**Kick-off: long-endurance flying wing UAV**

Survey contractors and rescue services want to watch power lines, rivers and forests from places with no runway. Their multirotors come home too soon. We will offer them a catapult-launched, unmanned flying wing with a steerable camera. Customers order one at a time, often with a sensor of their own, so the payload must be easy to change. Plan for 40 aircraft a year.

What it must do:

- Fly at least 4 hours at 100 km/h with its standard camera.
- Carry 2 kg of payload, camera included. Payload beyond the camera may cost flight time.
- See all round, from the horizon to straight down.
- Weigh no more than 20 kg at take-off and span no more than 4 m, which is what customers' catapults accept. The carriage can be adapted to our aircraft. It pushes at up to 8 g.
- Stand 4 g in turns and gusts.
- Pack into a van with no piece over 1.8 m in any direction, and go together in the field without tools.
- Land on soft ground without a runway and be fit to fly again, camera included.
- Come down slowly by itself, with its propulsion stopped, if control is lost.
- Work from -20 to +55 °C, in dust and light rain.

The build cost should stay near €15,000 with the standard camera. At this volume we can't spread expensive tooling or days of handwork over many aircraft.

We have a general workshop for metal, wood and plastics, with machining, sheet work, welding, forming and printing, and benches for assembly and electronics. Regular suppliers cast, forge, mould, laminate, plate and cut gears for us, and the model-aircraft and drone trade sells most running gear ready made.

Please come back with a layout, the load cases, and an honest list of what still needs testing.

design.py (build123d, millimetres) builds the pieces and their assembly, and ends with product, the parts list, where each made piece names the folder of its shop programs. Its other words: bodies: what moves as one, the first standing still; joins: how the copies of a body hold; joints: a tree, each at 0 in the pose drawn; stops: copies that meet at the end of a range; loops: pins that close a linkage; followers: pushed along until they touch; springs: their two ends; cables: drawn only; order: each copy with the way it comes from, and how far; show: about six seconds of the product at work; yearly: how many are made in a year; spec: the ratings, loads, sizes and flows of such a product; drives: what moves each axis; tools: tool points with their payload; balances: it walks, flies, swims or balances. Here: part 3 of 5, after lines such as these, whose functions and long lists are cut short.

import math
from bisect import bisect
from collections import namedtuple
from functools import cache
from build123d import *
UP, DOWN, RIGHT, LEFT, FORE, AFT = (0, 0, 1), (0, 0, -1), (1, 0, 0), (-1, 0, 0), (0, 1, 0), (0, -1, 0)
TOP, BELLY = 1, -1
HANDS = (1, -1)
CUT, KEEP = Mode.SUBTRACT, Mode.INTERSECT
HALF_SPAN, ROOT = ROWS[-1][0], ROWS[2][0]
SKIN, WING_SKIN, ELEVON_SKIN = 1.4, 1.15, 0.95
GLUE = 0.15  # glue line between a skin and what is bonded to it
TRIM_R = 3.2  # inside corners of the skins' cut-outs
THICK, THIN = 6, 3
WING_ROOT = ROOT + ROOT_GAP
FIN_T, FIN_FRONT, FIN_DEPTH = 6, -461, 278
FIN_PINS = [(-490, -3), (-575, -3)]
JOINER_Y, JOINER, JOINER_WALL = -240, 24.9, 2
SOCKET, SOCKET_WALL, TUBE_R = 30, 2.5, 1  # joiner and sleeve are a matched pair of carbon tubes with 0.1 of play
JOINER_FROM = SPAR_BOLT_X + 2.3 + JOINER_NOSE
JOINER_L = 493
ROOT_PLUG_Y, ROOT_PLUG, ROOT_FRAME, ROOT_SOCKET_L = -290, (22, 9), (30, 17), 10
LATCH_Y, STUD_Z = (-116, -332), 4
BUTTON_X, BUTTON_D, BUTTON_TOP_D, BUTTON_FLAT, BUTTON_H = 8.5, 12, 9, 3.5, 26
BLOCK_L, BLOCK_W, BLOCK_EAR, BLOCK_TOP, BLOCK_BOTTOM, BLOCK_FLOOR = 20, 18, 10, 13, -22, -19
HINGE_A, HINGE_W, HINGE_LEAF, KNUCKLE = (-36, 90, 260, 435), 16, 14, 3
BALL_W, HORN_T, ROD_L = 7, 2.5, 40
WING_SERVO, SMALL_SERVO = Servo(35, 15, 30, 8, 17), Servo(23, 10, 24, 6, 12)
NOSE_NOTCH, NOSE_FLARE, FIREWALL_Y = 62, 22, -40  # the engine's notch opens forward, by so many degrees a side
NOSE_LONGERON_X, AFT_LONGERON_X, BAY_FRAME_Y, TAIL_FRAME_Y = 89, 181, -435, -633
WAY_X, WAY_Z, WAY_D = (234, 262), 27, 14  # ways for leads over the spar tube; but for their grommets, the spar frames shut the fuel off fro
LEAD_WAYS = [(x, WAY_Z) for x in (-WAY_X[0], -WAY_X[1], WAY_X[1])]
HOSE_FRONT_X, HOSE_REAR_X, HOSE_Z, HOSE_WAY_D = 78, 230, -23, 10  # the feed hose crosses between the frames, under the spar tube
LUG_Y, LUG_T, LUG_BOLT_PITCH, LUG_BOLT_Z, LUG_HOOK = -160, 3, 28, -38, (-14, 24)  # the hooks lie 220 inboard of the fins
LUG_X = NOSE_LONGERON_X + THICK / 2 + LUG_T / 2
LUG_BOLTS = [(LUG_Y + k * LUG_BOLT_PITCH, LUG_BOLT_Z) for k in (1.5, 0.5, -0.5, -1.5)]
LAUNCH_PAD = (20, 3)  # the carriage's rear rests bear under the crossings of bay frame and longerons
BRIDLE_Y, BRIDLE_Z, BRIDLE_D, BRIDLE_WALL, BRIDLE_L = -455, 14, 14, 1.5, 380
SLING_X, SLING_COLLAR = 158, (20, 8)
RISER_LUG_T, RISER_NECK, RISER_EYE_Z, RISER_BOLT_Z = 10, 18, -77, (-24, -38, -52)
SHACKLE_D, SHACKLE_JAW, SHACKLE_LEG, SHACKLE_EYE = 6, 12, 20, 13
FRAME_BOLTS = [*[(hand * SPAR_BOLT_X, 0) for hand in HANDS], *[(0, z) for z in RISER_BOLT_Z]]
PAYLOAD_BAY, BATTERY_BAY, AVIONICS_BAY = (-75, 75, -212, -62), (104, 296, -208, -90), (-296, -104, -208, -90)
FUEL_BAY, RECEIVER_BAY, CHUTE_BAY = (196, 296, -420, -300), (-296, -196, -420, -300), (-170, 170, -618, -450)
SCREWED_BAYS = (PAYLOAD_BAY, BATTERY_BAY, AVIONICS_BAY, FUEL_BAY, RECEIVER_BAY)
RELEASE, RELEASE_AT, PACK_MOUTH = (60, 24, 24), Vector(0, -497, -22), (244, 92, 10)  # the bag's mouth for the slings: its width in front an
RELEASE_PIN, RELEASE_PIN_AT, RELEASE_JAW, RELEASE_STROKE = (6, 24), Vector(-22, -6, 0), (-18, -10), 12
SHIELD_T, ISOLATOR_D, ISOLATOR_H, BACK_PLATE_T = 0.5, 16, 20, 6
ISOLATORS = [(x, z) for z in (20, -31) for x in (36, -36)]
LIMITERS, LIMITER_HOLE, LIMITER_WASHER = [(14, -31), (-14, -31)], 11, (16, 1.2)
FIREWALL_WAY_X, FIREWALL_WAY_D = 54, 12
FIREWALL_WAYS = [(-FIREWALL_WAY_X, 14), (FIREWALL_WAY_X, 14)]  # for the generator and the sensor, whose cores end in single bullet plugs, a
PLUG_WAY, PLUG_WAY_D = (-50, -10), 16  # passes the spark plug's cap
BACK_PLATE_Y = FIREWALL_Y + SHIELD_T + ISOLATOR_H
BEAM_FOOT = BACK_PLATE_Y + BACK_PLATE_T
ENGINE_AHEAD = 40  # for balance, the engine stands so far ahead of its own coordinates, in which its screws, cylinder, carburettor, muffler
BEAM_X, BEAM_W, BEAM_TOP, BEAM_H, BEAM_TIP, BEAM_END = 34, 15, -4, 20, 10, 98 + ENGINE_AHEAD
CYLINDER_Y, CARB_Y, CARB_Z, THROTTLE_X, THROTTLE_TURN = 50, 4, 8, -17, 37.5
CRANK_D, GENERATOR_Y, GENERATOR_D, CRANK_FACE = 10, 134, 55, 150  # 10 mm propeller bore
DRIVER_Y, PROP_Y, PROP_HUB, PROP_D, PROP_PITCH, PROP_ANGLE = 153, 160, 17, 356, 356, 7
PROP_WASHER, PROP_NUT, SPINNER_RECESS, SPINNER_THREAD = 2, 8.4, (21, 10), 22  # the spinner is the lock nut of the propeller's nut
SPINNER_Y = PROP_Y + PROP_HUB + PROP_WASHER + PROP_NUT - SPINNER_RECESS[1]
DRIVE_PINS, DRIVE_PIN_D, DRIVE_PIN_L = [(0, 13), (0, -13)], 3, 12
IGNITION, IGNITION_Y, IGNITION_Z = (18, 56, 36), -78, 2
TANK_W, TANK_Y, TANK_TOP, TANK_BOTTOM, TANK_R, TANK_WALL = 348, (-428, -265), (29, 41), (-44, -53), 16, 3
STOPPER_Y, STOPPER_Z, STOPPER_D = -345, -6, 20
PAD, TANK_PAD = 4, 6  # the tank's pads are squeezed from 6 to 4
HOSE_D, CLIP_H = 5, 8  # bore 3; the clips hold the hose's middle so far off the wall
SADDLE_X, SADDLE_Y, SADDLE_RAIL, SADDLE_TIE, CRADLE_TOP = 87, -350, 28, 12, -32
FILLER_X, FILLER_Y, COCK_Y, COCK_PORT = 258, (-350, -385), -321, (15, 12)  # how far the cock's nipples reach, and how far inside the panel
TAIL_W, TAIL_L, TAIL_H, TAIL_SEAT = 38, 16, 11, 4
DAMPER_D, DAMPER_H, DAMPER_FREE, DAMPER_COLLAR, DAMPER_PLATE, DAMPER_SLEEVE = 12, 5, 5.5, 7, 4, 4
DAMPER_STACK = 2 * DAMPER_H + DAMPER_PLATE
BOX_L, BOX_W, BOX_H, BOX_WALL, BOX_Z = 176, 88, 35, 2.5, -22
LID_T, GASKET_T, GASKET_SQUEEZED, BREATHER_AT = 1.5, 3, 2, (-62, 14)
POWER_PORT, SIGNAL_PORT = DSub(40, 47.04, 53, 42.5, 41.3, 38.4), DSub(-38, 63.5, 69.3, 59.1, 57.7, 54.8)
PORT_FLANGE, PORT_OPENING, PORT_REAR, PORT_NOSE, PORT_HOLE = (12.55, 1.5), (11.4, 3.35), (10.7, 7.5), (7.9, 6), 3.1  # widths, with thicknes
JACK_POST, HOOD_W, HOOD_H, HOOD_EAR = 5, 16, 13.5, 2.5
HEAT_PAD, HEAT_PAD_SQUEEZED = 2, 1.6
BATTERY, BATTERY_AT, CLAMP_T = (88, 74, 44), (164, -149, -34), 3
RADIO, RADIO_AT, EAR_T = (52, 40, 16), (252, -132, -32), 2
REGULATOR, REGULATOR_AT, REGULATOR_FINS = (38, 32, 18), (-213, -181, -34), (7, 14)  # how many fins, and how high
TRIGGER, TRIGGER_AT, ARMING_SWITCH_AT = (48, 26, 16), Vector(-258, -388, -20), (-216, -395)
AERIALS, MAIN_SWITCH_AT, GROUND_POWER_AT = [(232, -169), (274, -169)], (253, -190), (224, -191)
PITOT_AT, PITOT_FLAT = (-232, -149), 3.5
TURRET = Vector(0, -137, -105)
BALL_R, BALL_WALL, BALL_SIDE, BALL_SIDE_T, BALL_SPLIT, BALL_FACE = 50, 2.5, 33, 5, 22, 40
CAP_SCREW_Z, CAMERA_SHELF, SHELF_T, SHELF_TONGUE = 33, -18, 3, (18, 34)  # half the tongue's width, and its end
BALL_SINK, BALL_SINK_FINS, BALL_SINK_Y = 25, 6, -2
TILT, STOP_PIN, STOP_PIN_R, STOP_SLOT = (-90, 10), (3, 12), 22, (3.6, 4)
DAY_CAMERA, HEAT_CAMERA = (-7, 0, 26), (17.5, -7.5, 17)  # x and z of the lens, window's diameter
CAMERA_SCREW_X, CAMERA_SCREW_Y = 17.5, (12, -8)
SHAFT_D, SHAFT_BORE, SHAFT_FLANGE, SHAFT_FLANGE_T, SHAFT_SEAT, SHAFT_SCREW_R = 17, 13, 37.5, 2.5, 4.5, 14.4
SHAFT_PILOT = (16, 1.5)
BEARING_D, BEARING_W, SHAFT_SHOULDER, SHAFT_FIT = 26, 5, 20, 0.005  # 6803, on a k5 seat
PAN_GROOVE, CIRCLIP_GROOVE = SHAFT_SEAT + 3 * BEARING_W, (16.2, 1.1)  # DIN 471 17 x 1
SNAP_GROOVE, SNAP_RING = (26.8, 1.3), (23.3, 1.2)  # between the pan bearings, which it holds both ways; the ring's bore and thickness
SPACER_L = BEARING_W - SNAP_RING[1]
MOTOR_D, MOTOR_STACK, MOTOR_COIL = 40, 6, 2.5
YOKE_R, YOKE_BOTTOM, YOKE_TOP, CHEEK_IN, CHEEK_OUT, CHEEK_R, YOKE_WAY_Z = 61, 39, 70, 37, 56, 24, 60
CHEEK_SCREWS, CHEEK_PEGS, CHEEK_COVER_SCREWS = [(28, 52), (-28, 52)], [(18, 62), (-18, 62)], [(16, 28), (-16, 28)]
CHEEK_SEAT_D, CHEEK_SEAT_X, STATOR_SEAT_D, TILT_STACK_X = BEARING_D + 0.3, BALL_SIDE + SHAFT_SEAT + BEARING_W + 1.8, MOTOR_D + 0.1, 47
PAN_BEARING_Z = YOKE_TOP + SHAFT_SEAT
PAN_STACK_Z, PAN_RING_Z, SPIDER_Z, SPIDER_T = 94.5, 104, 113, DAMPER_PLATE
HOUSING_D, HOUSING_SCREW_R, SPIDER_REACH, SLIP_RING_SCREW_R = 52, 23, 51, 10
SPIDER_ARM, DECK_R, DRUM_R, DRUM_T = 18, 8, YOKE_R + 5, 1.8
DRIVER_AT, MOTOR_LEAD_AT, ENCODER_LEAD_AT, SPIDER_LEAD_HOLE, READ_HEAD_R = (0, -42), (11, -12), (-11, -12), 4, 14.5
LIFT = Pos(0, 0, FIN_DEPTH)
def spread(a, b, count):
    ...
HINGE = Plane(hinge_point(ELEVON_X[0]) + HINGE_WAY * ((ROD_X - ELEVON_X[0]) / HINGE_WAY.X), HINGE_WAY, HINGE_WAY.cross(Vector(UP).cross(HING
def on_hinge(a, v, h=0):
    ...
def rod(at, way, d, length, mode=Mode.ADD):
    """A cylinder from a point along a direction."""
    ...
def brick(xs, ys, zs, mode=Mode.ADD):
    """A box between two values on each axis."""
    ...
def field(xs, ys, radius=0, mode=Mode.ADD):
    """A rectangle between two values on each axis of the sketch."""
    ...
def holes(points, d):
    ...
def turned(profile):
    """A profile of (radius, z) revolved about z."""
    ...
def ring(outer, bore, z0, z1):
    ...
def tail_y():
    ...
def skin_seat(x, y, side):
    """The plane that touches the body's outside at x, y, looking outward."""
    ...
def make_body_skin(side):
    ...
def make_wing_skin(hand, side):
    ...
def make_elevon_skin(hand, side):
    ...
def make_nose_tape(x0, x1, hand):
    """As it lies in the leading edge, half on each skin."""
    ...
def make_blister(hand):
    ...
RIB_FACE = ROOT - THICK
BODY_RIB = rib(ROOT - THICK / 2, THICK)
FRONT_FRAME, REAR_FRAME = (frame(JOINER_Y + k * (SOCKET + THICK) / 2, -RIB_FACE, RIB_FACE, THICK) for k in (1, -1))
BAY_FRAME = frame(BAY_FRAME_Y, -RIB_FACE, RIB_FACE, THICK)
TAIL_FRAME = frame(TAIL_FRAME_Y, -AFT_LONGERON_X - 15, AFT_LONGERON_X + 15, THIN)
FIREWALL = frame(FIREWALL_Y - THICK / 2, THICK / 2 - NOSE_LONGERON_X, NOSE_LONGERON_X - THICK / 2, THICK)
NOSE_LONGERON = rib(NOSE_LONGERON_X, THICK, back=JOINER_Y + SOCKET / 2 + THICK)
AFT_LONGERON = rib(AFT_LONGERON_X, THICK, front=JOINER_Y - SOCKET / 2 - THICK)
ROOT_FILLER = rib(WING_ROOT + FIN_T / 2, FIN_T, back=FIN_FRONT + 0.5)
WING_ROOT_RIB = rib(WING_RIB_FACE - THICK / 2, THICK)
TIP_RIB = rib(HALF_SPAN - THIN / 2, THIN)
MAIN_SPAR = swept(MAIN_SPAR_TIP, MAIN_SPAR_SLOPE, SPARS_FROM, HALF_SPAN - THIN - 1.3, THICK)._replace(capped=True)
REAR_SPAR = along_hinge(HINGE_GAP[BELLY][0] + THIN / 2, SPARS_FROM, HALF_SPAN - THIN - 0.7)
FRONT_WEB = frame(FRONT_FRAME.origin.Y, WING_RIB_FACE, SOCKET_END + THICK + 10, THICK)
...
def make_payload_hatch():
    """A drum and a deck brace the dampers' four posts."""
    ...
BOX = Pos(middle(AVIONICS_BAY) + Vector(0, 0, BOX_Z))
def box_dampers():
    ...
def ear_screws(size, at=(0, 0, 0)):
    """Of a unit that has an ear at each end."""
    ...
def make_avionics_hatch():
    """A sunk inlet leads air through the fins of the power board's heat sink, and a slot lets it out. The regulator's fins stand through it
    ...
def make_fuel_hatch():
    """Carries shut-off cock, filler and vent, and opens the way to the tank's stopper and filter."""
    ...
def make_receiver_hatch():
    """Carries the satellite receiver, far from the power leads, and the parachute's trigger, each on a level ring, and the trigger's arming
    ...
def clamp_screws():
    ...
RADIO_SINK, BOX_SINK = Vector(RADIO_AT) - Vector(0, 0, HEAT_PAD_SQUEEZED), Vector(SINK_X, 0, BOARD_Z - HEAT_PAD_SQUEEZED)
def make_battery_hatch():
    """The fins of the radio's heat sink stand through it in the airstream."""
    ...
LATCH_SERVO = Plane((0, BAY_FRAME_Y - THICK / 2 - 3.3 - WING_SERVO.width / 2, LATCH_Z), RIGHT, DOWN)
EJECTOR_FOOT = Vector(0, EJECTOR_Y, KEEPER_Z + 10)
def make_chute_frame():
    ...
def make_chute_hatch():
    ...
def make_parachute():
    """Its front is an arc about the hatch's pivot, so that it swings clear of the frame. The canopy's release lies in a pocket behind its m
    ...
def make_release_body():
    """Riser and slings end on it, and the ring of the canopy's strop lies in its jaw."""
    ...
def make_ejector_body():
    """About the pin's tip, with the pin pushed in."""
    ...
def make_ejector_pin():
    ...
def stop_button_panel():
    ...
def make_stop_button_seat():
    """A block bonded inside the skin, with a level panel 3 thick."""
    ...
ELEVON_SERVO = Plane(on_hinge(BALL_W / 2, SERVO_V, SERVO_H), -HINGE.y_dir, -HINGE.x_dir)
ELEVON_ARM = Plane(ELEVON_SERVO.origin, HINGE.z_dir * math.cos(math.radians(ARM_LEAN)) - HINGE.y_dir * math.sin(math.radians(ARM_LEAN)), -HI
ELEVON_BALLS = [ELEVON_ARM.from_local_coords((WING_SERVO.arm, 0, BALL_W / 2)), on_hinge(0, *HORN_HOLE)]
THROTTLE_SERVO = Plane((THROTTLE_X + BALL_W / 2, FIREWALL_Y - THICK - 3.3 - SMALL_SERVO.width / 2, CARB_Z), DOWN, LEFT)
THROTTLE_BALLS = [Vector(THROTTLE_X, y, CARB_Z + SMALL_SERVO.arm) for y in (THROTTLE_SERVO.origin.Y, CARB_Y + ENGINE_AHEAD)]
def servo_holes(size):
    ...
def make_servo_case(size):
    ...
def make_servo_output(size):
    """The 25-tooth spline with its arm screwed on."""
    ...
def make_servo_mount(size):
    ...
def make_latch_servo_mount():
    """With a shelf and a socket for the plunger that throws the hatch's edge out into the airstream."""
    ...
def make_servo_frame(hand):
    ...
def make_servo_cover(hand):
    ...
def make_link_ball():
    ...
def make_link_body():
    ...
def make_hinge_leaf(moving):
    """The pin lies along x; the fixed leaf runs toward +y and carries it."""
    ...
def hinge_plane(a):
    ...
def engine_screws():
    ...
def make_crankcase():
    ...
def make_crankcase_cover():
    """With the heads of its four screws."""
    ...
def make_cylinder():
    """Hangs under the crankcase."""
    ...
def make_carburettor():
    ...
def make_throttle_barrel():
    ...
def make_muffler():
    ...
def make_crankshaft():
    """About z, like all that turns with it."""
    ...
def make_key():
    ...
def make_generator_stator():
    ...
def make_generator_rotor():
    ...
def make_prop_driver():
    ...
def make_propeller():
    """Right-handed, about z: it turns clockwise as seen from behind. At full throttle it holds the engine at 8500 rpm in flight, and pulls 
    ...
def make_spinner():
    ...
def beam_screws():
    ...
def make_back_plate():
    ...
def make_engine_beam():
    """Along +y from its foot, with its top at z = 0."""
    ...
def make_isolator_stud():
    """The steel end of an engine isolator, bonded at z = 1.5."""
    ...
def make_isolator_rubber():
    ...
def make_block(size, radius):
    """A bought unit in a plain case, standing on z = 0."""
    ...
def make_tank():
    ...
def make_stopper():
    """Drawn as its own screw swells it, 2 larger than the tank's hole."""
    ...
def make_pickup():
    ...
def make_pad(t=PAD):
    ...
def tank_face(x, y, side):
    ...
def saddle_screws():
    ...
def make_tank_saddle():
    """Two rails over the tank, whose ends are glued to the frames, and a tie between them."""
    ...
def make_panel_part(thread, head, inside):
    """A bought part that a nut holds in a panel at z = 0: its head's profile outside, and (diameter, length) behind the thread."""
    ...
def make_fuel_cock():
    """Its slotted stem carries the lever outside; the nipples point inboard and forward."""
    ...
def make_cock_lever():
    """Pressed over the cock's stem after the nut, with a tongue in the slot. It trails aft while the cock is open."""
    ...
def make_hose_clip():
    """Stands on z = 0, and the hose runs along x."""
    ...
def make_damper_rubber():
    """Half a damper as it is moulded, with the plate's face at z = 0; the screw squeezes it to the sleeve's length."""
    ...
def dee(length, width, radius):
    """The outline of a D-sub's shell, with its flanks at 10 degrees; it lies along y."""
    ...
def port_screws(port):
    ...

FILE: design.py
def make_port_socket(port):
    """The seal on its flange lies against the lid's underside, at z = 0."""
    with BuildPart() as socket:
        with BuildSketch():
            RectangleRounded(PORT_FLANGE[0], port.flange, 1)
        extrude(amount=-PORT_FLANGE[1])
        extrude(dee(port.nose, PORT_NOSE[0], 2.5), PORT_NOSE[1], UP)
        extrude(dee(port.rear, PORT_REAR[0], 3), PORT_REAR[1], DOWN)
        for x, y in port_screws(port):
            rod((x, y, 0), DOWN, 5, 5.5)
            rod((x, y, 0), DOWN, 3, 5.5, CUT)  # M3
    return socket.part


def make_jack_post():
    """Clamps a socket to the lid, and takes the plug's screw."""
    with BuildPart() as jack:
        with BuildSketch():
            RegularPolygon(JACK_POST / 2, 6, major_radius=False)
        extrude(amount=JACK_POST)
        rod((0, 0, 0), DOWN, 3, 6)  # M3
        rod((0, 0, JACK_POST), DOWN, 3, JACK_POST - 0.8, CUT)  # M3
    return jack.part


def make_port_plug(port):
    """Its ears lie on the jack posts at z = 0, and the harness leaves through the sides of its hood."""
    with BuildPart() as plug:
        add(make_block((HOOD_W, port.pitch + 8, HOOD_EAR), 3))
        add(make_block((HOOD_W, port.pitch - 7, HOOD_H), 1.5))
        for room, mode in ((0.7, Mode.ADD), (0.1, CUT)):
            extrude(dee(port.nose + 2 * room, PORT_NOSE[0] + 2 * room, 2.5 + room), PORT_NOSE[1], DOWN, mode=mode)
        for x, y in port_screws(port):
            rod((x, y, 0), UP, 3.4, HOOD_EAR, CUT)
    return plug.part


def make_grommet(hole, bore, panel, lip=1.5):
    t, r, rim = panel / 2, hole / 2, hole / 2 + lip
    return turned([(bore / 2, -t - 1.5), (rim, -t - 1.5), (rim, -t), (r, -t), (r, t), (rim, t), (rim, t + 1.5), (bore / 2, t + 1.5)])


def make_lead_bush():
    """Has a lip on top only, since the read head lies under it."""
    bore, r = 1.1, SPIDER_LEAD_HOLE / 2
    return turned([(bore, -SPIDER_T), (r, -SPIDER_T), (r, 0), (r + 1.5, 0), (r + 1.5, 1.5), (bore, 1.5)])


def make_battery_clamp():
    reach = BATTERY[1] / 2 + 6
    with BuildSketch() as sketch:
        SlotOverall(2 * reach + 16, 16, rotation=90)
        holes([(0, reach), (0, -reach)], 3.4)
    return plate(sketch, CLAMP_T)


def ears(size):
    with BuildSketch() as strap:
        SlotOverall(size[0] + 20, 12)
        holes(ear_screws(size), 3.4)
    return strap.sketch


def make_radio():
    with BuildPart() as radio:
        add(make_block(RADIO, 3))
        extrude(ears(RADIO), EAR_T, UP)
    return radio.part


def make_regulator():
    """Hangs by its ears from z = 0, with its fins along y."""
    (length, width, height), (fins, fin_h) = REGULATOR, REGULATOR_FINS
    with BuildPart() as regulator:
        add(make_block(REGULATOR, 3).moved(Pos(0, 0, -height)))
        extrude(ears(REGULATOR), EAR_T, UP)
        for x in spread(4 - length / 2, length / 2 - 4, fins - 1):
            brick((x - 0.6, x + 0.6), (-width / 2, width / 2), (-height - fin_h, -height))
    return regulator.part


# ---------------------------------------------------------------- camera turret

def shaft_screws():
    return [(SHAFT_SCREW_R * math.cos(t), SHAFT_SCREW_R * math.sin(t)) for t in spread(0, 2 * math.pi, 3)[:3]]

def trunnion_plane(hand):
    return Plane((hand * BALL_SIDE, 0, 0), UP, (hand, 0, 0))


def make_hollow_shaft(length, groove=None):
    r, bore, shoulder, floor, width = (SHAFT_D + SHAFT_FIT) / 2, SHAFT_BORE / 2, SHAFT_SHOULDER / 2, CIRCLIP_GROOVE[0] / 2, CIRCLIP_GROOVE[1]
    pilot = [(bore, -SHAFT_PILOT[1]), (SHAFT_PILOT[0] / 2, -SHAFT_PILOT[1]), (SHAFT_PILOT[0] / 2, 0)]
    neck = [(r, groove), (floor, groove), (floor, groove + width), (r, groove + width)] if groove else []
    with BuildPart() as shaft:
        add(turned([*pilot, (SHAFT_FLANGE / 2, 0), (SHAFT_FLANGE / 2, SHAFT_FLANGE_T), (shoulder, SHAFT_FLANGE_T), (shoulder, SHAFT_SEAT), (r, SHAFT_SEAT), *neck,
                    (r, length - 0.5), (r - 0.5, length), (bore, length)]))
        with Locations(*[(x, y, SHAFT_FLANGE_T) for x, y in shaft_screws()]):
            CounterSinkHole(1.7, 3.4, counter_sink_angle=90)
    return shaft.part


def pilot_seat(face, inward):
    rod(face, inward, SHAFT_PILOT[0] + 0.3, SHAFT_PILOT[1] + 0.3, CUT)


def stop_pin_plane(hand):
    """At the pin's inner end; halfway through the tilt's range the pin stands straight over the axis."""
    return Plane(Vector(hand * (BALL_SIDE - BALL_SIDE_T + 0.3), 0, STOP_PIN_R).rotate(Axis.X, -sum(TILT) / 2), z_dir=(hand, 0, 0))


BALL_SINK_TOP = Vector(0, BALL_SINK_Y, CAMERA_SHELF - SHELF_T - HEAT_PAD_SQUEEZED)


def ball(inset, side, ys):
    with BuildPart(mode=Mode.PRIVATE) as part:
        Sphere(BALL_R - inset, rotation=(0, 90, 0))
        brick((-side, side), ys, (-60, 60), KEEP)
    return part.part


def make_ball_shell():
    """The fins of the cameras' heat sink stand in an open well underneath."""
    with BuildPart() as shell_:
        add(ball(0, BALL_SIDE, (-60, BALL_SPLIT)))
        with BuildPart(mode=Mode.PRIVATE) as room:
            add(ball(BALL_WALL, BALL_SIDE - BALL_SIDE_T, (-60, 60)))
            for k in (1, -1):
                brick((-5, 5), (BALL_SPLIT - 10, 60), (k * (CAP_SCREW_Z - 5), k * 60), CUT)
        add(room.part, mode=CUT)
        sink_collar(BALL_SINK_TOP, BALL_R, BALL_SINK)
        add(ball(0, BALL_SIDE + 1, (-60, 60)), mode=KEEP)
        for k in (1, -1):
            rod((0, BALL_SPLIT, k * CAP_SCREW_Z), AFT, 4, 8, CUT)
            plane = trunnion_plane(k)
            pilot_seat(plane.origin, -plane.z_dir)
            rod(stop_pin_plane(k).origin - plane.z_dir, plane.z_dir, STOP_PIN[0] + 0.1, BALL_SIDE_T + 1, CUT)
            rod(plane.origin, -plane.z_dir, SHAFT_BORE, BALL_SIDE_T, CUT)
            for p in shaft_screws():
                rod(plane.from_local_coords(p), -plane.z_dir, 4, BALL_SIDE_T, CUT)
    return shell_.part


def camera_screws():
    return [(k * CAMERA_SCREW_X, y, CAMERA_SHELF - SHELF_T) for k in (-1, 1) for y in CAMERA_SCREW_Y]


def make_camera_shelf():
    """Spreads the cameras' heat to the sink."""
    with BuildSketch() as sketch:
        field((-22, 26), (-15, BALL_SPLIT - 1), 2)
        field((-SHELF_TONGUE[0], SHELF_TONGUE[0]), (0, SHELF_TONGUE[1]), 2)
        holes([p[:2] for p in camera_screws()], 2.4)
    return plate(sketch, SHELF_T)


def make_ball_cap():
    with BuildPart() as cap:
        add(ball(0, BALL_SIDE, (BALL_SPLIT, BALL_FACE)))
        with BuildPart(mode=Mode.PRIVATE) as room:
            add(ball(BALL_WALL, BALL_SIDE - BALL_SIDE_T, (0, BALL_FACE - 3)))
            for k in (1, -1):
                brick((-5, 5), (0, 60), (k * (CAP_SCREW_Z - 5), k * 60), CUT)
        add(room.part, mode=CUT)
        half, end = SHELF_TONGUE
        brick((-half - 2.5, half + 2.5), (BALL_SPLIT, BALL_FACE - 2), (CAMERA_SHELF - SHELF_T - 2.5, CAMERA_SHELF + 2))
        brick((-half - GLUE, half + GLUE), (BALL_SPLIT, end), (CAMERA_SHELF - SHELF_T - GLUE, CAMERA_SHELF + GLUE), CUT)
        for x, z, d in (DAY_CAMERA, HEAT_CAMERA):
            rod((x, BALL_FACE, z), AFT, d + 0.2, 1.5, CUT)
            rod((x, BALL_FACE, z), AFT, d - 3, 3, CUT)
        for k in (1, -1):
            rod((0, BALL_SPLIT, k * CAP_SCREW_Z), FORE, 3.4, 30, CUT)
            rod((0, BALL_SPLIT + 3, k * CAP_SCREW_Z), FORE, 6.4, 30, CUT)
    return cap.part


def make_camera(lens, width, back):
    x, z, d = lens
    with BuildPart() as camera:
        brick((x - width / 2, x + width / 2), (back, 20), (CAMERA_SHELF, 2 * z - CAMERA_SHELF))
        rod((x, 20, z), FORE, d - 1, BALL_FACE - 24.5)
        for y in CAMERA_SCREW_Y:
            rod((math.copysign(CAMERA_SCREW_X, x), y, CAMERA_SHELF), UP, 2, 4, CUT)  # M2
    return camera.part


def make_window(lens):
    with BuildPart() as pane:
        rod((0, 0, 0), UP, lens[2], 1.5)
    return pane.part


def make_yoke_bridge():
    with BuildPart() as bridge:
        rod((0, 0, YOKE_BOTTOM), UP, 2 * YOKE_R, YOKE_TOP - YOKE_BOTTOM)
        brick((-CHEEK_IN, CHEEK_IN), (-70, 70), (0, 80), KEEP)
        Sphere(BALL_R + 2, rotation=(0, 90, 0), mode=CUT)
        brick((-40, 40), (-7, 7), (YOKE_WAY_Z - 5, YOKE_WAY_Z + 5), CUT)
        rod((0, 0, YOKE_TOP), DOWN, SHAFT_BORE, 8, CUT)
        pilot_seat((0, 0, YOKE_TOP), DOWN)
        for k in (1, -1):
            brick((-24, 24), (k * 24, k * 50), (YOKE_BOTTOM + 12, YOKE_TOP), CUT)
            for y, z in CHEEK_SCREWS:
                rod((k * CHEEK_IN, y, z), (-k, 0, 0), 4, 8, CUT)
            with BuildSketch(Plane.YZ.offset(k * CHEEK_IN)):  # a hole for one peg, a slot for the other
                with Locations(CHEEK_PEGS[0]):
                    Circle(2.15)
                with Locations(CHEEK_PEGS[1]):
                    SlotOverall(5.5, 4.3)
            extrude(amount=-5 * k, mode=CUT)
        for x, y in shaft_screws():
            rod((x, y, YOKE_TOP), DOWN, 4, 5, CUT)
    return bridge.part


def cheek_outline(top):
    with BuildSketch(Plane.YZ) as side:
        Circle(CHEEK_R)
        field((-CHEEK_R, CHEEK_R), (0, top))
    return side.sketch


def make_yoke_cheek():
    with BuildPart() as cheek:
        rod((0, 0, YOKE_BOTTOM), UP, 2 * YOKE_R, YOKE_TOP - YOKE_BOTTOM)
        brick((CHEEK_IN, 70), (-70, 70), (0, 80), KEEP)
        extrude(cheek_outline(YOKE_BOTTOM).moved(Pos(CHEEK_IN, 0, 0)), CHEEK_OUT - CHEEK_IN, RIGHT)
        rod((CHEEK_IN, 0, 0), RIGHT, CHEEK_SEAT_D, CHEEK_SEAT_X - CHEEK_IN, CUT)
        with BuildSketch(Plane.YZ.offset(CHEEK_IN)):  # its ends stop the ball's pin, a degree beyond the tilt's range
            with BuildLine(mode=Mode.PRIVATE):
                way = CenterArc((0, 0), STOP_PIN_R, 90 - (TILT[1] - TILT[0]) / 2, TILT[1] - TILT[0])
            SlotArc(way, STOP_SLOT[0])
        extrude(amount=STOP_SLOT[1], mode=CUT)
        rod((CHEEK_SEAT_X, 0, 0), RIGHT, MOTOR_D - 2, 20, CUT)
        rod((TILT_STACK_X, 0, 0), RIGHT, STATOR_SEAT_D, 20, CUT)
        brick((TILT_STACK_X, CHEEK_OUT), (-4.5, 4.5), (0, YOKE_BOTTOM - 4), CUT)
        brick((TILT_STACK_X - 1, CHEEK_OUT - 1), (-4.5, 4.5), (YOKE_BOTTOM - 10, YOKE_WAY_Z), CUT)
        brick((CHEEK_IN, CHEEK_OUT - 1), (-4.5, 4.5), (YOKE_WAY_Z - 5, YOKE_WAY_Z + 5), CUT)
        for y, z in CHEEK_SCREWS:
            rod((CHEEK_IN, y, z), RIGHT, 3.6, 30, CUT)
            rod((CHEEK_IN + 4, y, z), RIGHT, 6.4, 30, CUT)
        for y, z in CHEEK_PEGS:
            rod((CHEEK_IN, y, z), LEFT, 4, 4)
        for y, z in CHEEK_COVER_SCREWS:
            rod((CHEEK_OUT, y, z), LEFT, 1.7, 7, CUT)
    return cheek.part


def make_cheek_cover():
    with BuildPart() as cover:
        extrude(cheek_outline(YOKE_BOTTOM - 0.5), 2, RIGHT)
        add(turned([(0, 1), (22.5, 1), (22.5, 2), (17, 6), (0, 6)]).moved(Rot(0, 90, 0)))
        add(turned([(0, 0), (21, 0), (21, 1), (16.5, 4.3), (0, 4.3)]).moved(Rot(0, 90, 0)), mode=CUT)
        for y, z in CHEEK_COVER_SCREWS:
            rod((0, y, z), RIGHT, 2.5, 2, CUT)
    return cover.part


def housing_screws():
    return [(HOUSING_SCREW_R * math.cos(t), HOUSING_SCREW_R * math.sin(t)) for t in spread(0, 2 * math.pi, 4)[:4]]


def housing_profile():
    """The outside from the bottom up, and the inside from the top down; z = 0 is the lip under the lower bearing."""
    seat, step, top = 3 * BEARING_W, PAN_STACK_Z - PAN_BEARING_Z, SPIDER_Z - PAN_BEARING_Z
    r, outer, motor = BEARING_D / 2 - 0.005, HOUSING_D / 2, MOTOR_D / 2 + 0.02  # the bearings' seat is M7
    return ([(r + 3, -1.2), (r + 3, seat - 9), (outer, seat + 1), (outer, top)],
            [(motor + 0.5, top), (motor, top - 0.5), (motor, step), (motor - 1, step), (motor - 1, seat + 0.5), (r + 0.5, seat + 0.5), (r, seat), (r, 0), (r - 1.5, 0)])


def make_pan_housing():
    outside, inside = housing_profile()
    top = outside[-1][1]
    with BuildPart() as housing:
        add(turned([*outside, *inside, (inside[-1][0], outside[0][1])]))
        rod((0, 0, BEARING_W), UP, *SNAP_GROOVE, CUT)
        for x, y in housing_screws():
            rod((x, y, top), DOWN, 3, 7, CUT)  # M3
            rod((x, y, top), DOWN, 2.5, 9, CUT)
    return housing.part


def make_bearing_spacer():
    return ring(BEARING_D - 0.06, BEARING_D - 3, 0, SPACER_L)


def make_snap_ring():
    with BuildPart() as snap:
        add(ring(SNAP_GROOVE[0], SNAP_RING[0], 0, SNAP_RING[1]))
        brick((-3, 3), (0, BEARING_D), (0, SNAP_RING[1]), CUT)
    return snap.part


def slip_ring_screws():
    return [(SLIP_RING_SCREW_R, 0), (-SLIP_RING_SCREW_R, 0)]


def make_spider():
    reach = SPIDER_REACH * math.sqrt(2)
    with BuildSketch() as sketch:
        Circle(HOUSING_D / 2 + 3)
        for angle in (45, -45):
            SlotOverall(2 * reach + SPIDER_ARM, SPIDER_ARM, rotation=angle)
        field((-22, 22), (DRIVER_AT[1] - 14, 0), 3)
        holes([(0, 0)], SHAFT_BORE + 0.2)
        holes([(j * SPIDER_REACH, k * SPIDER_REACH) for j in (1, -1) for k in (1, -1)], DAMPER_COLLAR)
        holes(housing_screws(), 3.4)
        holes(slip_ring_screws(), 2)  # M2
        holes([MOTOR_LEAD_AT, ENCODER_LEAD_AT], SPIDER_LEAD_HOLE)
    return plate(sketch, SPIDER_T)


def make_motor_stator():
    r = MOTOR_D / 2
    with BuildPart() as stator:
        add(ring(MOTOR_D, 25.5, 0, MOTOR_STACK))
        with PolarLocations(r - 4, 12):
            with Locations((0, 0, MOTOR_STACK / 2)):
                Box(4, 5.5, MOTOR_STACK + 2 * MOTOR_COIL)
    return stator.part


def make_motor_rotor():
    return ring(24.7, SHAFT_D + 0.04, -1, MOTOR_STACK + 1)


def make_encoder_ring():
    return ring(28, SHAFT_D + 0.04, 0, 4)


def make_slip_ring_stator():
    with BuildPart() as stator:
        rod((0, 0, 0), UP, 25, 2)
        rod((0, 0, 0), DOWN, 12.4, 16)
        rod((0, 0, -16), UP, 5.05, 6, CUT)
        for x, y in slip_ring_screws():
            rod((x, y, 0), UP, 2.3, 2, CUT)
    return stator.part


def make_slip_ring_rotor():
    return turned([(0, -21), (SHAFT_BORE / 2 - 0.03, -21), (SHAFT_BORE / 2 - 0.03, -16.3), (2.5, -16.3), (2.5, -10.2), (0, -10.2)])


def make_circlip():
    with BuildPart() as clip:
        with BuildSketch():
            Circle(10.2)
            field((-4, 4), (7, 11.9), 1.5)
            Circle(CIRCLIP_GROOVE[0] / 2, mode=CUT)
            field((-0.6, 0.6), (0, 13), mode=CUT)
        extrude(amount=1)
    return clip.part


# ---------------------------------------------------------------- standard parts

HEADS = {"cap": {2: (3.8, 2, 1.5), 4: (7, 4, 3)}, "button": {3: (5.7, 1.65, 2), 4: (7.6, 2.2, 2.5), 5: (9.5, 2.75, 3)}}
NUTS = {4: (7, 3.2, 5), 5: (8, 4.7, 6.2), 6: (10, 5.2, 7)}


def make_screw(kind, d, length):
    r, tip = d / 2, 0.12 * d
    shank = [(0, -length), (r - tip, -length), (r, tip - length)]
    with BuildPart() as screw:
        if kind == "countersunk":
            key, top = (d + 1) / 2, 0
            add(turned([*shank, (r, -0.62 * d), (1.12 * d, 0), (0, 0)]))
        elif kind == "tapping":
            key, top = 1.2, 1.83
            add(turned([(0, -length), (0.2, -length), (r, 1.76 - length), (r, 0), (2.1, 0), (2.1, 1.06), (1.4, top), (0, top)]))
        else:
            head, top, key = HEADS[kind][d]
            crown = [(head / 2, 0.9 * top), (0.45 * head, top)] if kind == "cap" else [(head / 2, 0.15 * top), (0.45 * head, 0.42 * top), (0.35 * head, 0.77 * top), (0.22 * head, top)]
            add(turned([*shank, (r, 0), (head / 2, 0), *crown, (0, top)]))
        with BuildSketch(Plane.XY.offset(top)):
            RegularPolygon(key / 2, 6, major_radius=False)
        extrude(amount=-0.35 * d, mode=CUT)
    return screw.part


def make_nut(d, flats, height, collar=0):
    with BuildPart() as nut:
        with BuildSketch():
            RegularPolygon(flats / 2, 6, major_radius=False)
        extrude(amount=height)
        if collar:
            rod((0, 0, 0), UP, 0.92 * flats, collar)
        rod((0, 0, 0), UP, d, 10, CUT)
    return nut.part


def make_lock_nut(d):
    return make_nut(d, *NUTS[d])


def make_insert(length):
    return ring(4, 3, -length, 0)


def make_pin(d, length):
    r, tip = d / 2, d / 10
    return turned([(0, 0), (r - tip, 0), (r, tip), (r, length - tip), (r - tip, length), (0, length)])


def make_threaded_rod(length=ROD_L):
    return turned([(0, -length), (1.15, -length), (1.5, 0.36 - length), (1.5, 0), (0, 0)])


def make_rubber_foot(d, h):
    return turned([(0, -h), (0.42 * d, -h), (d / 2, 0), (0, 0)])


def make_bearing_ring(outer):
    return ring(BEARING_D, 20, 0, BEARING_W) if outer else ring(19.9, SHAFT_D, 0, BEARING_W)


def make_washer(d):
    return ring(*{4: (9, 4.3, 0, 0.8), 5: (10, 5.3, 0, 1), 6: (12, 6.4, 0, 1.6), 10: (20, 10.5, 0, PROP_WASHER)}[d])


# ---------------------------------------------------------------- places

def at(point, z=UP, x=None):
    return (Plane(point, z_dir=z) if x is None else Plane(point, x, z)).location


def across(v):
    return Vector(-Vector(v).X, Vector(v).Y, Vector(v).Z)


def both(place):
    """A place on the right, and its mirror on the left, for a piece that is symmetric about its own x-z plane."""
    plane = Plane(place) if isinstance(place, Location) else place
    return [plane.location, at(across(plane.origin), across(plane.z_dir), across(plane.x_dir))]


def each_side(places):
    """All on the right, then all on the left."""
    return [both(place)[k] for k in (0, 1) for place in places]


def pair(web):
    return [web.place(hand) for hand in HANDS]


def placed(piece, *places):
    return [LIFT * place * piece for place in places or [Location()]]


def in_turret(*places):
    return [Pos(TURRET) * place for place in places]


def rod_places(balls, axis, length=ROD_L):
    """The two ball links and the threaded rod between two balls."""
    way = (balls[1] - balls[0]).normalized()
    return [at(balls[0], axis, way), at(balls[1], axis, -way)], at((balls[0] + balls[1]) / 2 + way * length / 2, way)


HATCH_SEATS = [at(p, DOWN) for bay in SCREWED_BAYS for p in hatch_screws(bay)] + each_side([at(p, DOWN) for p in cover_screws()])
JOINER_ENDS = each_side([at((JOINER_FROM, JOINER_Y, 0), LEFT, FORE), at((JOINER_FROM + JOINER_L, JOINER_Y, 0), RIGHT, FORE)])
STUDS = each_side([at((ROOT, y, STUD_Z), RIGHT) for y in LATCH_Y])
BLOCKS = each_side([at((ROOT, y, STUD_Z), UP, RIGHT) for y in LATCH_Y])
LUG_SEATS = each_side([at((NOSE_LONGERON_X - THICK / 2, y, z), LEFT) for y, z in LUG_BOLTS])
LAUNCH_PADS = [skin_seat(hand * AFT_LONGERON_X, BAY_FRAME_Y, BELLY).location * Rot(180, 0, 0) for hand in HANDS]
SPAR_BOLTS = [at((x, REAR_FRAME.origin.Y - THICK / 2, z), AFT) for x, z in FRAME_BOLTS]
SHACKLE = Vector(0, JOINER_Y, RISER_EYE_Z)
ROOT_SOCKETS = both(at((ROOT, ROOT_PLUG_Y, 0), RIGHT, FORE))
FRAME_WAYS = [at((x, web.origin.Y, z), FORE) for web in (FRONT_FRAME, REAR_FRAME) for x, z in LEAD_WAYS]
HOSE_FRONT, HOSE_REAR = Vector(HOSE_FRONT_X, FRONT_FRAME.origin.Y, HOSE_Z), Vector(HOSE_REAR_X, REAR_FRAME.origin.Y, HOSE_Z)
HOSE_BENDS = [HOSE_REAR + Vector(0, 21, 0), HOSE_FRONT - Vector(0, 21, 0)]
HOSE_CLIPS = [at((HOSE_FRONT + HOSE_REAR) / 2 + Vector(0, 0, CLIP_H), DOWN, HOSE_BENDS[0] - HOSE_BENDS[1]),
              *[at((HOSE_FRONT_X + CLIP_H, y, z), LEFT, FORE) for y, z in ((-170, HOSE_Z), (-96, FIREWALL_WAYS[1][1]))]]
BRIDLE = Vector(0, BRIDLE_Y, BRIDLE_Z)
HINGES = each_side([hinge_plane(a) for a in HINGE_A])
LEFT_HINGES = [place * Rot(0, 0, 180) for place in HINGES[len(HINGE_A):]]
HINGES = HINGES[:len(HINGE_A)] + LEFT_HINGES
ELEVON_LINKS, ELEVON_ROD = rod_places(ELEVON_BALLS, -HINGE.x_dir)
THROTTLE_LINKS, THROTTLE_ROD = rod_places(THROTTLE_BALLS, LEFT, ROD_L + ENGINE_AHEAD)
LINKS = each_side(ELEVON_LINKS) + THROTTLE_LINKS
SERVO_SCREWS = each_side([at(ELEVON_SERVO.from_local_coords(p), ELEVON_SERVO.y_dir) for p in servo_holes(WING_SERVO)]) + [
    at(plane.from_local_coords(p), plane.y_dir) for plane, size in ((LATCH_SERVO, WING_SERVO), (THROTTLE_SERVO, SMALL_SERVO)) for p in servo_holes(size)]
ISOLATOR_FEET = [at((x, FIREWALL_Y + SHIELD_T, z), FORE) for x, z in ISOLATORS]
FIREWALL_NUTS = [at((x, FIREWALL_Y - THICK, z), AFT) for x, z in ISOLATORS]
LIMITER_FEET, LIMITER_L = [at((x, BACK_PLATE_Y, z), AFT) for x, z in LIMITERS], 28
DAMPERS = [Pos(p) for p in turret_dampers() + box_dampers()]
CLAMP_POSTS, EAR_POSTS = [Pos(p) for p in clamp_screws()], [Pos(p) for p in ear_screws(RADIO, RADIO_AT) + ear_screws(REGULATOR, REGULATOR_AT)]
ENGINE_PLACE = Pos(0, ENGINE_AHEAD, 0)
PROPELLER = ENGINE_PLACE * at((0, 0, 0), FORE, RIGHT) * Rot(0, 0, PROP_ANGLE)
PADS = [*both(at((120, TANK_Y[1], 0), FORE, RIGHT)), *both(at((70, TANK_Y[0], -6), AFT, RIGHT)), *both(at((TANK_W / 2, -390, -10), RIGHT, FORE)),
        *both(tank_face(SADDLE_X, sum(TANK_Y) / 2, BELLY)), *both(tank_face(SADDLE_X, SADDLE_Y, TOP))]
STOPPER = Plane((TANK_W / 2, STOPPER_Y, STOPPER_Z), FORE, RIGHT)
PICKUP = Vector(0, STOPPER_Y, tank_level(STOPPER_Y, BELLY) + TANK_WALL + 7.5)
FILLERS, STOP_BUTTON = [at(panel_seat((FILLER_X, y)), DOWN) for y in FILLER_Y], Pos(stop_button_panel())
AERIAL_SEATS, MAIN_SWITCH, PITOT = [at(panel_seat(p), DOWN) for p in AERIALS], at(panel_seat(MAIN_SWITCH_AT), DOWN), at(panel_seat(PITOT_AT), DOWN, LEFT)
GROUND_POWER, BEHIND_PANEL = at(panel_seat(GROUND_POWER_AT), DOWN), Pos(0, 0, -3) * Rot(180, 0, 0)
FUEL_COCK, ARMING_SWITCH = at(panel_seat((FILLER_X, COCK_Y)), DOWN, RIGHT), at(panel_seat(ARMING_SWITCH_AT), DOWN)
IGNITION_FACE = at((THICK / 2 - NOSE_LONGERON_X, IGNITION_Y, IGNITION_Z), RIGHT, FORE)
TAIL = at((0, tail_y() - TRIM_R + 1, tail_z()), AFT, RIGHT)
LID_Z = BOX_H + GASKET_SQUEEZED
BREATHER = BOX * Pos(*BREATHER_AT, LID_Z + LID_T)
PORTS = {port: BOX * Pos(port.x, 0, LID_Z) for port in (POWER_PORT, SIGNAL_PORT)}
JACK_POSTS = [place * Pos(x, y, LID_T) for port, place in PORTS.items() for x, y in port_screws(port)]
SINKS = [BOX * Pos(BOX_SINK), Pos(RADIO_SINK)]
TRUNNIONS = [trunnion_plane(hand).location for hand in HANDS]
CHEEKS = [Location(), Rot(0, 0, 180)]
SHAFTS = in_turret(*TRUNNIONS, Pos(0, 0, YOKE_TOP))
FLANGE_SCREWS = [shaft * Pos(x, y, 0) for shaft in SHAFTS for x, y in shaft_screws()]
BEARINGS = [shaft * Pos(0, 0, SHAFT_SEAT) for shaft in SHAFTS] + in_turret(Pos(0, 0, PAN_BEARING_Z + 2 * BEARING_W))
MOTORS = in_turret(at((TILT_STACK_X, 0, 0), RIGHT), Pos(0, 0, PAN_STACK_Z))
CHEEK_SEATS = in_turret(*[cheek * at((CHEEK_IN, y, z), RIGHT) for cheek in CHEEKS for y, z in CHEEK_SCREWS])
CAP_SEATS = in_turret(*[at((0, BALL_SPLIT, k * CAP_SCREW_Z), FORE) for k in (1, -1)])
GYRO, GYRO_AT = (12, 12, 4), Vector(DAY_CAMERA[0], 0, 2 * DAY_CAMERA[1] - CAMERA_SHELF)
SPIDER_TOP = Pos(TURRET) * Pos(0, 0, SPIDER_Z + SPIDER_T)
PAN_HEAD_WAY = Vector(ENCODER_LEAD_AT).normalized()
READ_HEADS = in_turret(at((-CHEEK_SEAT_X, 0, -READ_HEAD_R), LEFT, FORE), at(PAN_HEAD_WAY * READ_HEAD_R + Vector(0, 0, SPIDER_Z), DOWN, PAN_HEAD_WAY.cross(Vector(UP))))


def raised(places, by):
    return [place * Pos(0, 0, by) for place in places]


def turned_over(places, by):
    return [place * Pos(0, 0, by) * Rot(180, 0, 0) for place in places]


if __name__ == "__main__":
    assembly = Compound(children=[
        *placed(make_body_skin(BELLY)),  # Lower body skin
        *placed(make_body_skin(TOP)),  # Upper body skin
        *placed(make_body_root_rib(), *pair(BODY_RIB)),  # Body root rib
        *placed(make_main_frame(FRONT_FRAME), FRONT_FRAME.place()),  # Front spar frame
        *placed(make_main_frame(REAR_FRAME), REAR_FRAME.place()),  # Rear spar frame
        *placed(make_bay_frame(), BAY_FRAME.place()),  # Bay frame
        *placed(make_tail_frame(), TAIL_FRAME.place()),  # Tail frame
        *placed(make_firewall(), FIREWALL.place()),  # Firewall
        *placed(make_heat_shield(), at((0, FIREWALL_Y + SHIELD_T / 2, 0), AFT, RIGHT)),  # Heat shield
        *placed(make_grommet(FIREWALL_WAY_D, 8, THICK + SHIELD_T, 1), *[at((x, FIREWALL_Y + (SHIELD_T - THICK) / 2, z), FORE) for x, z in FIREWALL_WAYS]),  # Firewall grommet
        *placed(make_grommet(PLUG_WAY_D, 4, THICK + SHIELD_T, 1), at((PLUG_WAY[0], FIREWALL_Y + (SHIELD_T - THICK) / 2, PLUG_WAY[1]), FORE)),  # Plug lead grommet
        *placed(make_nose_cheek(1)),  # Right nose cheek
        *placed(make_nose_cheek(-1)),  # Left nose cheek
        *placed(make_nose_longeron(), *pair(NOSE_LONGERON)),  # Nose longeron
        *placed(make_aft_longeron(), *pair(AFT_LONGERON)),  # Aft longeron
        *placed(make_tank_cradle(), *pair(TANK_CRADLE)),  # Tank cradle
        *placed(make_spar_tube(), Pos(-ROOT, JOINER_Y, 0)),  # Spar tube
        *placed(make_screw("countersunk", 4, 50), *SPAR_BOLTS),  # Spar bolt
        *placed(make_washer(4), *turned_over(SPAR_BOLTS, -SOCKET - 2 * THICK)),  # Spar bolt washer
        *placed(make_lock_nut(4), *turned_over(SPAR_BOLTS, -SOCKET - 2 * THICK - 0.8)),  # Lock nut M4
        *placed(make_riser_lug(), at((0, JOINER_Y, 0), RIGHT, FORE)),  # Riser lug
        *placed(make_shackle_bow(), Pos(SHACKLE)),  # Shackle bow
        *placed(make_shackle_pin(), at(SHACKLE + Vector(SHACKLE_JAW / 2 + SHACKLE_D, 0, 0), RIGHT, FORE)),  # Shackle pin
        *placed(make_grommet(WAY_D, 8, THICK, 1), *FRAME_WAYS),  # Frame grommet
        *placed(make_grommet(HOSE_WAY_D, HOSE_D, THICK, 1), at(HOSE_FRONT, FORE), at(HOSE_REAR, FORE)),  # Hose grommet
        *placed(make_hose_clip(), *HOSE_CLIPS),  # Hose clip
        *placed(make_wing_stud(), *STUDS),  # Wing stud
        *placed(make_washer(6), *turned_over(STUDS, -THICK)),  # Stud washer
        *placed(make_lock_nut(6), *turned_over(STUDS, -THICK - 1.6)),  # Stud nut
        *placed(make_fin_pin(), *each_side([at((RIB_FACE, y, z), RIGHT) for y, z in FIN_PINS])),  # Fin pin
        *placed(make_root_socket(), *ROOT_SOCKETS),  # Root socket
        *placed(make_root_socket_frame(), *ROOT_SOCKETS),  # Root socket frame
        *placed(make_catapult_lug(), *[at((hand * LUG_X, 0, 0), RIGHT, FORE) for hand in HANDS]),  # Catapult lug
        *placed(make_screw("button", 5, 20), *raised(LUG_SEATS, 1)),  # Lug bolt
        *placed(ring(15, 5.3, 0, 1), *LUG_SEATS),  # Lug washer
        *placed(make_lock_nut(5), *turned_over(LUG_SEATS, -THICK - LUG_T)),  # Lug nut
        *placed(make_rubber_foot(*LAUNCH_PAD), *LAUNCH_PADS),  # Launch pad
        *placed(make_bridle_tube(), at(BRIDLE, RIGHT)),  # Bridle tube
        *placed(make_sling_collar(), *both(at(BRIDLE + Vector(SLING_X - 6, 0, 0), LEFT))),  # Sling collar
        *placed(make_washer(5), *FIREWALL_NUTS),  # Washer M5
        *placed(make_nose_tape(*BODY_TAPE, 1)),  # Right body tape
        *placed(make_nose_tape(*BODY_TAPE, -1)),  # Left body tape
        *placed(make_tail_block()),  # Tail block
        *placed(make_tail_fitting(), TAIL),  # Tail fitting
        *placed(make_insert(6), TAIL),  # Tail insert
        *placed(make_screw("button", 3, 10), TAIL * Pos(0, 0, TAIL_SEAT)),  # Tail screw
        *placed(make_fin(), *pair(FIN)),  # Fin
        *placed(make_joiner(), *both(at((JOINER_FROM, JOINER_Y, 0), UP, RIGHT))),  # Joiner
        *placed(make_joiner_nose(), *JOINER_ENDS),  # Joiner nose

        *placed(make_wing_skin(1, BELLY)),  # Right lower wing skin
        *placed(make_wing_skin(1, TOP)),  # Right upper wing skin
        *placed(make_wing_skin(-1, BELLY)),  # Left lower wing skin
        *placed(make_wing_skin(-1, TOP)),  # Left upper wing skin
        *placed(make_blister(1)),  # Right blister
        *placed(make_blister(-1)),  # Left blister
        *placed(make_nose_tape(*WING_TAPE, 1)),  # Right wing tape
        *placed(make_nose_tape(*WING_TAPE, -1)),  # Left wing tape
        *placed(make_root_filler(), *pair(ROOT_FILLER)),  # Root filler rib
        *placed(make_wing_root_rib(), *pair(WING_ROOT_RIB)),  # Wing root rib
        *placed(make_joiner_web(FRONT_WEB), *pair(FRONT_WEB)),  # Front joiner web

        *placed(make_joiner_web(REAR_WEB), *pair(REAR_WEB)),  # Rear joiner web
        *placed(make_wing_socket(), *both(at((WING_ROOT, JOINER_Y, 0), UP, RIGHT))),  # Joiner socket
        *placed(make_main_spar(), *pair(MAIN_SPAR)),  # Main spar
        *placed(make_spar_cap(MAIN_SPAR, BELLY), *pair(MAIN_SPAR)),  # Lower spar cap
        *placed(make_spar_cap(MAIN_SPAR, TOP), *pair(MAIN_SPAR)),  # Upper spar cap
        *placed(make_spar_cap(REAR_WEB, BELLY), *pair(REAR_WEB)),  # Lower root cap
        *placed(make_spar_cap(REAR_WEB, TOP), *pair(REAR_WEB)),  # Upper root cap
        *placed(make_spar_knee(1)),  # Right spar knee
        *placed(make_spar_knee(-1)),  # Left spar knee
        *placed(make_root_bay_rib(), *pair(ROOT_BAY_RIB)),  # Root bay rib
        *placed(make_rear_spar(), *pair(REAR_SPAR)),  # Rear spar
        *placed(make_wing_rib(0), *pair(RIBS[0])),  # Wing rib A
        *placed(make_wing_rib(1), *pair(RIBS[1])),  # Wing rib B
        *placed(make_wing_rib(2), *pair(RIBS[2])),  # Wing rib C
        *placed(make_wing_rib(3), *pair(RIBS[3])),  # Wing rib D
        *placed(make_wing_rib(4), *pair(RIBS[4])),  # Wing rib E
        *placed(make_wing_rib(5), *pair(RIBS[5])),  # Wing rib F
        *placed(make_wing_rib(6), *pair(RIBS[6])),  # Wing rib G
        *placed(make_plain_rib(TIP_RIB), *pair(TIP_RIB)),  # Tip rib
        *placed(make_root_plug(), *both(at((WING_ROOT, ROOT_PLUG_Y, 0), LEFT, FORE))),  # Root plug
        *placed(make_latch_block(), *BLOCKS),  # Latch block
        *placed(make_latch_button(), *[block * Pos(BUTTON_X, 0, 0) for block in BLOCKS]),  # Latch button
        *placed(make_latch_spring(), *[block * Pos(BUTTON_X, 0, BLOCK_FLOOR) for block in BLOCKS]),  # Latch spring
        *placed(make_screw("button", 3, 12), *each_side([at((WING_ROOT + FIN_T, y, z), LEFT) for y, z in block_screws()])),  # Latch screw
        *placed(make_latch_cup(1, "front")),  # Right front latch cup
        *placed(make_latch_cup(1, "rear")),  # Right rear latch cup
        *placed(make_latch_cup(-1, "front")),  # Left front latch cup
        *placed(make_latch_cup(-1, "rear")),  # Left rear latch cup

        *placed(make_elevon_skin(1, BELLY)),  # Right lower elevon skin
        *placed(make_elevon_skin(1, TOP)),  # Right upper elevon skin
        *placed(make_elevon_skin(-1, BELLY)),  # Left lower elevon skin
        *placed(make_elevon_skin(-1, TOP)),  # Left upper elevon skin
        *placed(make_elevon_spar(), *pair(ELEVON_SPAR)),  # Elevon spar
        *placed(make_plain_rib(ELEVON_RIBS[0]), *pair(ELEVON_RIBS[0])),  # Inner elevon rib
        *placed(make_plain_rib(ELEVON_RIBS[1]), *pair(ELEVON_RIBS[1])),  # Middle elevon rib
        *placed(make_plain_rib(ELEVON_RIBS[2]), *pair(ELEVON_RIBS[2])),  # Outer elevon rib
        *placed(make_horn(), *[place * Rot(90, 0, 0) for place in both(at(on_hinge((BALL_W + HORN_T) / 2, 0), HINGE.z_dir, HINGE.y_dir))]),  # Elevon horn
        *placed(make_horn_cheek(), *[web.place(hand) for hand in HANDS for web in HORN_CHEEKS]),  # Horn cheek
        *placed(make_hinge_leaf(False), *HINGES),  # Hinge wing leaf
        *placed(make_hinge_leaf(True), *HINGES),  # Hinge elevon leaf
        *placed(make_servo_frame(1)),  # Right servo frame
        *placed(make_servo_frame(-1)),  # Left servo frame
        *placed(make_servo_cover(1)),  # Right servo cover
        *placed(make_servo_cover(-1)),  # Left servo cover
        *placed(make_servo_case(WING_SERVO), *both(ELEVON_SERVO), LATCH_SERVO.location),  # Servo case
        *placed(make_servo_output(WING_SERVO), *both(ELEVON_ARM), at(LATCH_SERVO.origin, DOWN, AFT)),  # Servo output
        *placed(make_servo_case(SMALL_SERVO), THROTTLE_SERVO.location),  # Throttle servo case
        *placed(make_servo_output(SMALL_SERVO), at(THROTTLE_SERVO.origin, LEFT, UP)),  # Throttle servo output
        *placed(make_latch_servo_mount(), LATCH_SERVO.location),  # Latch servo mount
        *placed(make_servo_mount(SMALL_SERVO), THROTTLE_SERVO.location),  # Throttle servo mount
        *placed(make_screw("tapping", 2.2, 6.5), *SERVO_SCREWS),  # Servo screw
        *placed(make_link_body(), *LINKS),  # Ball link
        *placed(make_link_ball(), *LINKS),  # Link ball
        *placed(make_screw("cap", 2, 10), *raised(LINKS, BALL_W / 2)),  # Ball screw M2
        *placed(make_threaded_rod(), *both(ELEVON_ROD)),  # Pushrod
        *placed(make_threaded_rod(ROD_L + ENGINE_AHEAD), THROTTLE_ROD),  # Throttle rod

        *placed(make_isolator_stud(), *ISOLATOR_FEET, *turned_over(ISOLATOR_FEET, ISOLATOR_H)),  # Isolator stud
        *placed(make_isolator_rubber(), *ISOLATOR_FEET),  # Isolator rubber
        *placed(make_lock_nut(5), *raised(FIREWALL_NUTS, 1), *raised(ISOLATOR_FEET, ISOLATOR_H + BACK_PLATE_T)),  # Isolator nut
        *placed(ring(6, 4.2, 0, LIMITER_L), *LIMITER_FEET),  # Limiter sleeve
        *placed(ring(LIMITER_WASHER[0], 4.3, 0, LIMITER_WASHER[1]), *raised(LIMITER_FEET, LIMITER_L)),  # Limiter washer
        *placed(make_screw("cap", 4, 35), *raised(LIMITER_FEET, LIMITER_L + LIMITER_WASHER[1])),  # Limiter screw
        *placed(make_back_plate(), at((0, BEAM_FOOT, 0), AFT, RIGHT)),  # Engine back plate
        *placed(make_engine_beam(), *[Pos(hand * BEAM_X, BEAM_FOOT, BEAM_TOP) for hand in HANDS]),  # Engine beam
        *placed(make_screw("cap", 4, 16), *[ENGINE_PLACE * Pos(p) for p in engine_screws()], *[at((x, BACK_PLATE_Y, z), AFT) for x, z in beam_screws()]),  # Engine screw, thread lock
        *placed(make_crankcase(), ENGINE_PLACE),  # Engine crankcase
        *placed(make_crankcase_cover(), ENGINE_PLACE),  # Engine rear cover
        *placed(make_cylinder(), ENGINE_PLACE),  # Engine cylinder
        *placed(make_carburettor(), ENGINE_PLACE),  # Carburettor
        *placed(make_throttle_barrel(), ENGINE_PLACE * at((THROTTLE_X + BALL_W / 2, CARB_Y, CARB_Z), LEFT, UP)),  # Throttle barrel
        *placed(make_muffler(), ENGINE_PLACE),  # Muffler
        *placed(make_crankshaft(), PROPELLER),  # Engine crankshaft
        *placed(make_key(), PROPELLER),  # Crank key
        *placed(make_generator_stator(), ENGINE_PLACE * at((0, GENERATOR_Y - 0.5, 0), FORE)),  # Generator stator
        *placed(make_generator_rotor(), PROPELLER * Pos(0, 0, GENERATOR_Y)),  # Generator rotor
        *placed(make_prop_driver(), PROPELLER * Pos(0, 0, DRIVER_Y)),  # Drive washer
        *placed(make_pin(DRIVE_PIN_D, DRIVE_PIN_L), *[PROPELLER * Pos(x, y, DRIVER_Y + 0.3) for x, y in DRIVE_PINS]),  # Drive pin
        *placed(make_propeller(), PROPELLER * Pos(0, 0, PROP_Y)),  # Propeller
        *placed(make_washer(CRANK_D), PROPELLER * Pos(0, 0, PROP_Y + PROP_HUB)),  # Propeller washer
        *placed(make_nut(CRANK_D, 16, PROP_NUT), PROPELLER * Pos(0, 0, PROP_Y + PROP_HUB + PROP_WASHER)),  # Propeller nut
        *placed(make_spinner(), PROPELLER * Pos(0, 0, SPINNER_Y)),  # Spinner
        *placed(make_block((IGNITION[1], IGNITION[2], IGNITION[0]), 3), IGNITION_FACE * Pos(0, 0, PAD)),  # Ignition module

        *placed(make_tank()),  # Fuel tank
        *placed(make_stopper(), STOPPER.location),  # Tank stopper
        *placed(make_pickup(), at(PICKUP, RIGHT)),  # Fuel pickup
        *placed(make_pad(TANK_PAD), *raised(PADS, PAD - TANK_PAD)),  # Tank pad
        *placed(make_pad(), IGNITION_FACE),  # Ignition pad
        *placed(make_tank_saddle()),  # Tank saddle
        *placed(make_insert(4), *[seat.offset(-SKIN - 2 * GLUE).location for seat in saddle_screws()]),  # Saddle insert
        *placed(make_screw("button", 3, 6), *[seat.location for seat in saddle_screws()]),  # Saddle screw
        *placed(make_panel_part(8, [(6.5, 0), (6.5, 4), (5.5, 5)], (3.5, 8)), FILLERS[0]),  # Filler valve
        *placed(make_panel_part(8, [(6.5, 0), (6.5, 3), (2, 4), (2, 12)], (3.5, 8)), FILLERS[1]),  # Tank vent
        *placed(make_fuel_cock(), FUEL_COCK),  # Fuel cock
        *placed(make_cock_lever(), FUEL_COCK),  # Cock lever
        *placed(make_stop_button_seat()),  # Stop button seat
        *placed(make_panel_part(8, [(6, 0), (6, 5.5), (5, 7), (2.5, 7.8)], (7.5, 6)), STOP_BUTTON),  # Engine stop button
        *placed(make_nut(8, 13, 4), *[place * BEHIND_PANEL for place in (*FILLERS, STOP_BUTTON, PITOT, GROUND_POWER)], FUEL_COCK),  # Panel nut M8

        *placed(make_bay_hatch_frame(PAYLOAD_BAY)),  # Payload hatch frame
        *placed(make_bay_hatch_frame(BATTERY_BAY)),  # Battery hatch frame
        *placed(make_bay_hatch_frame(AVIONICS_BAY)),  # Avionics hatch frame
        *placed(make_bay_hatch_frame(FUEL_BAY)),  # Fuel hatch frame
        *placed(make_bay_hatch_frame(RECEIVER_BAY)),  # Receiver hatch frame
        *placed(make_fuel_hatch()),  # Fuel hatch
        *placed(make_receiver_hatch()),  # Receiver hatch
        *placed(make_payload_hatch()),  # Payload hatch
        *placed(make_battery_hatch()),  # Battery hatch
        *placed(make_avionics_hatch()),  # Avionics hatch
        *placed(make_insert(6), *HATCH_SEATS),  # Hatch insert
        *placed(make_screw("button", 3, 8), *raised(HATCH_SEATS, 2)),  # Hatch screw
        *placed(make_insert(6), *DAMPERS, *CLAMP_POSTS, *EAR_POSTS),  # Post insert
        *placed(make_damper_rubber(), *turned_over(DAMPERS, DAMPER_H), *raised(DAMPERS, DAMPER_H + DAMPER_PLATE)),  # Damper rubber
        *placed(ring(DAMPER_SLEEVE, 3.1, 0, DAMPER_STACK), *DAMPERS),  # Damper sleeve
        *placed(ring(DAMPER_D, 3.2, 0, 1), *raised(DAMPERS, DAMPER_STACK)),  # Damper washer
        *placed(make_screw("button", 3, 20), *raised(DAMPERS, DAMPER_STACK + 1)),  # Damper screw
        *placed(make_chute_frame()),  # Parachute hatch frame
        *placed(make_chute_hatch()),  # Parachute hatch
        *placed(make_ejector_body(), Pos(EJECTOR_FOOT)),  # Ejector body
        *placed(make_ejector_pin(), Pos(EJECTOR_FOOT)),  # Ejector pin
        *placed(make_parachute()),  # Parachute pack
        *placed(make_release_body(), Pos(RELEASE_AT)),  # Canopy release body
        *placed(make_pin(*RELEASE_PIN), at(RELEASE_AT + RELEASE_PIN_AT, RIGHT)),  # Canopy release pin
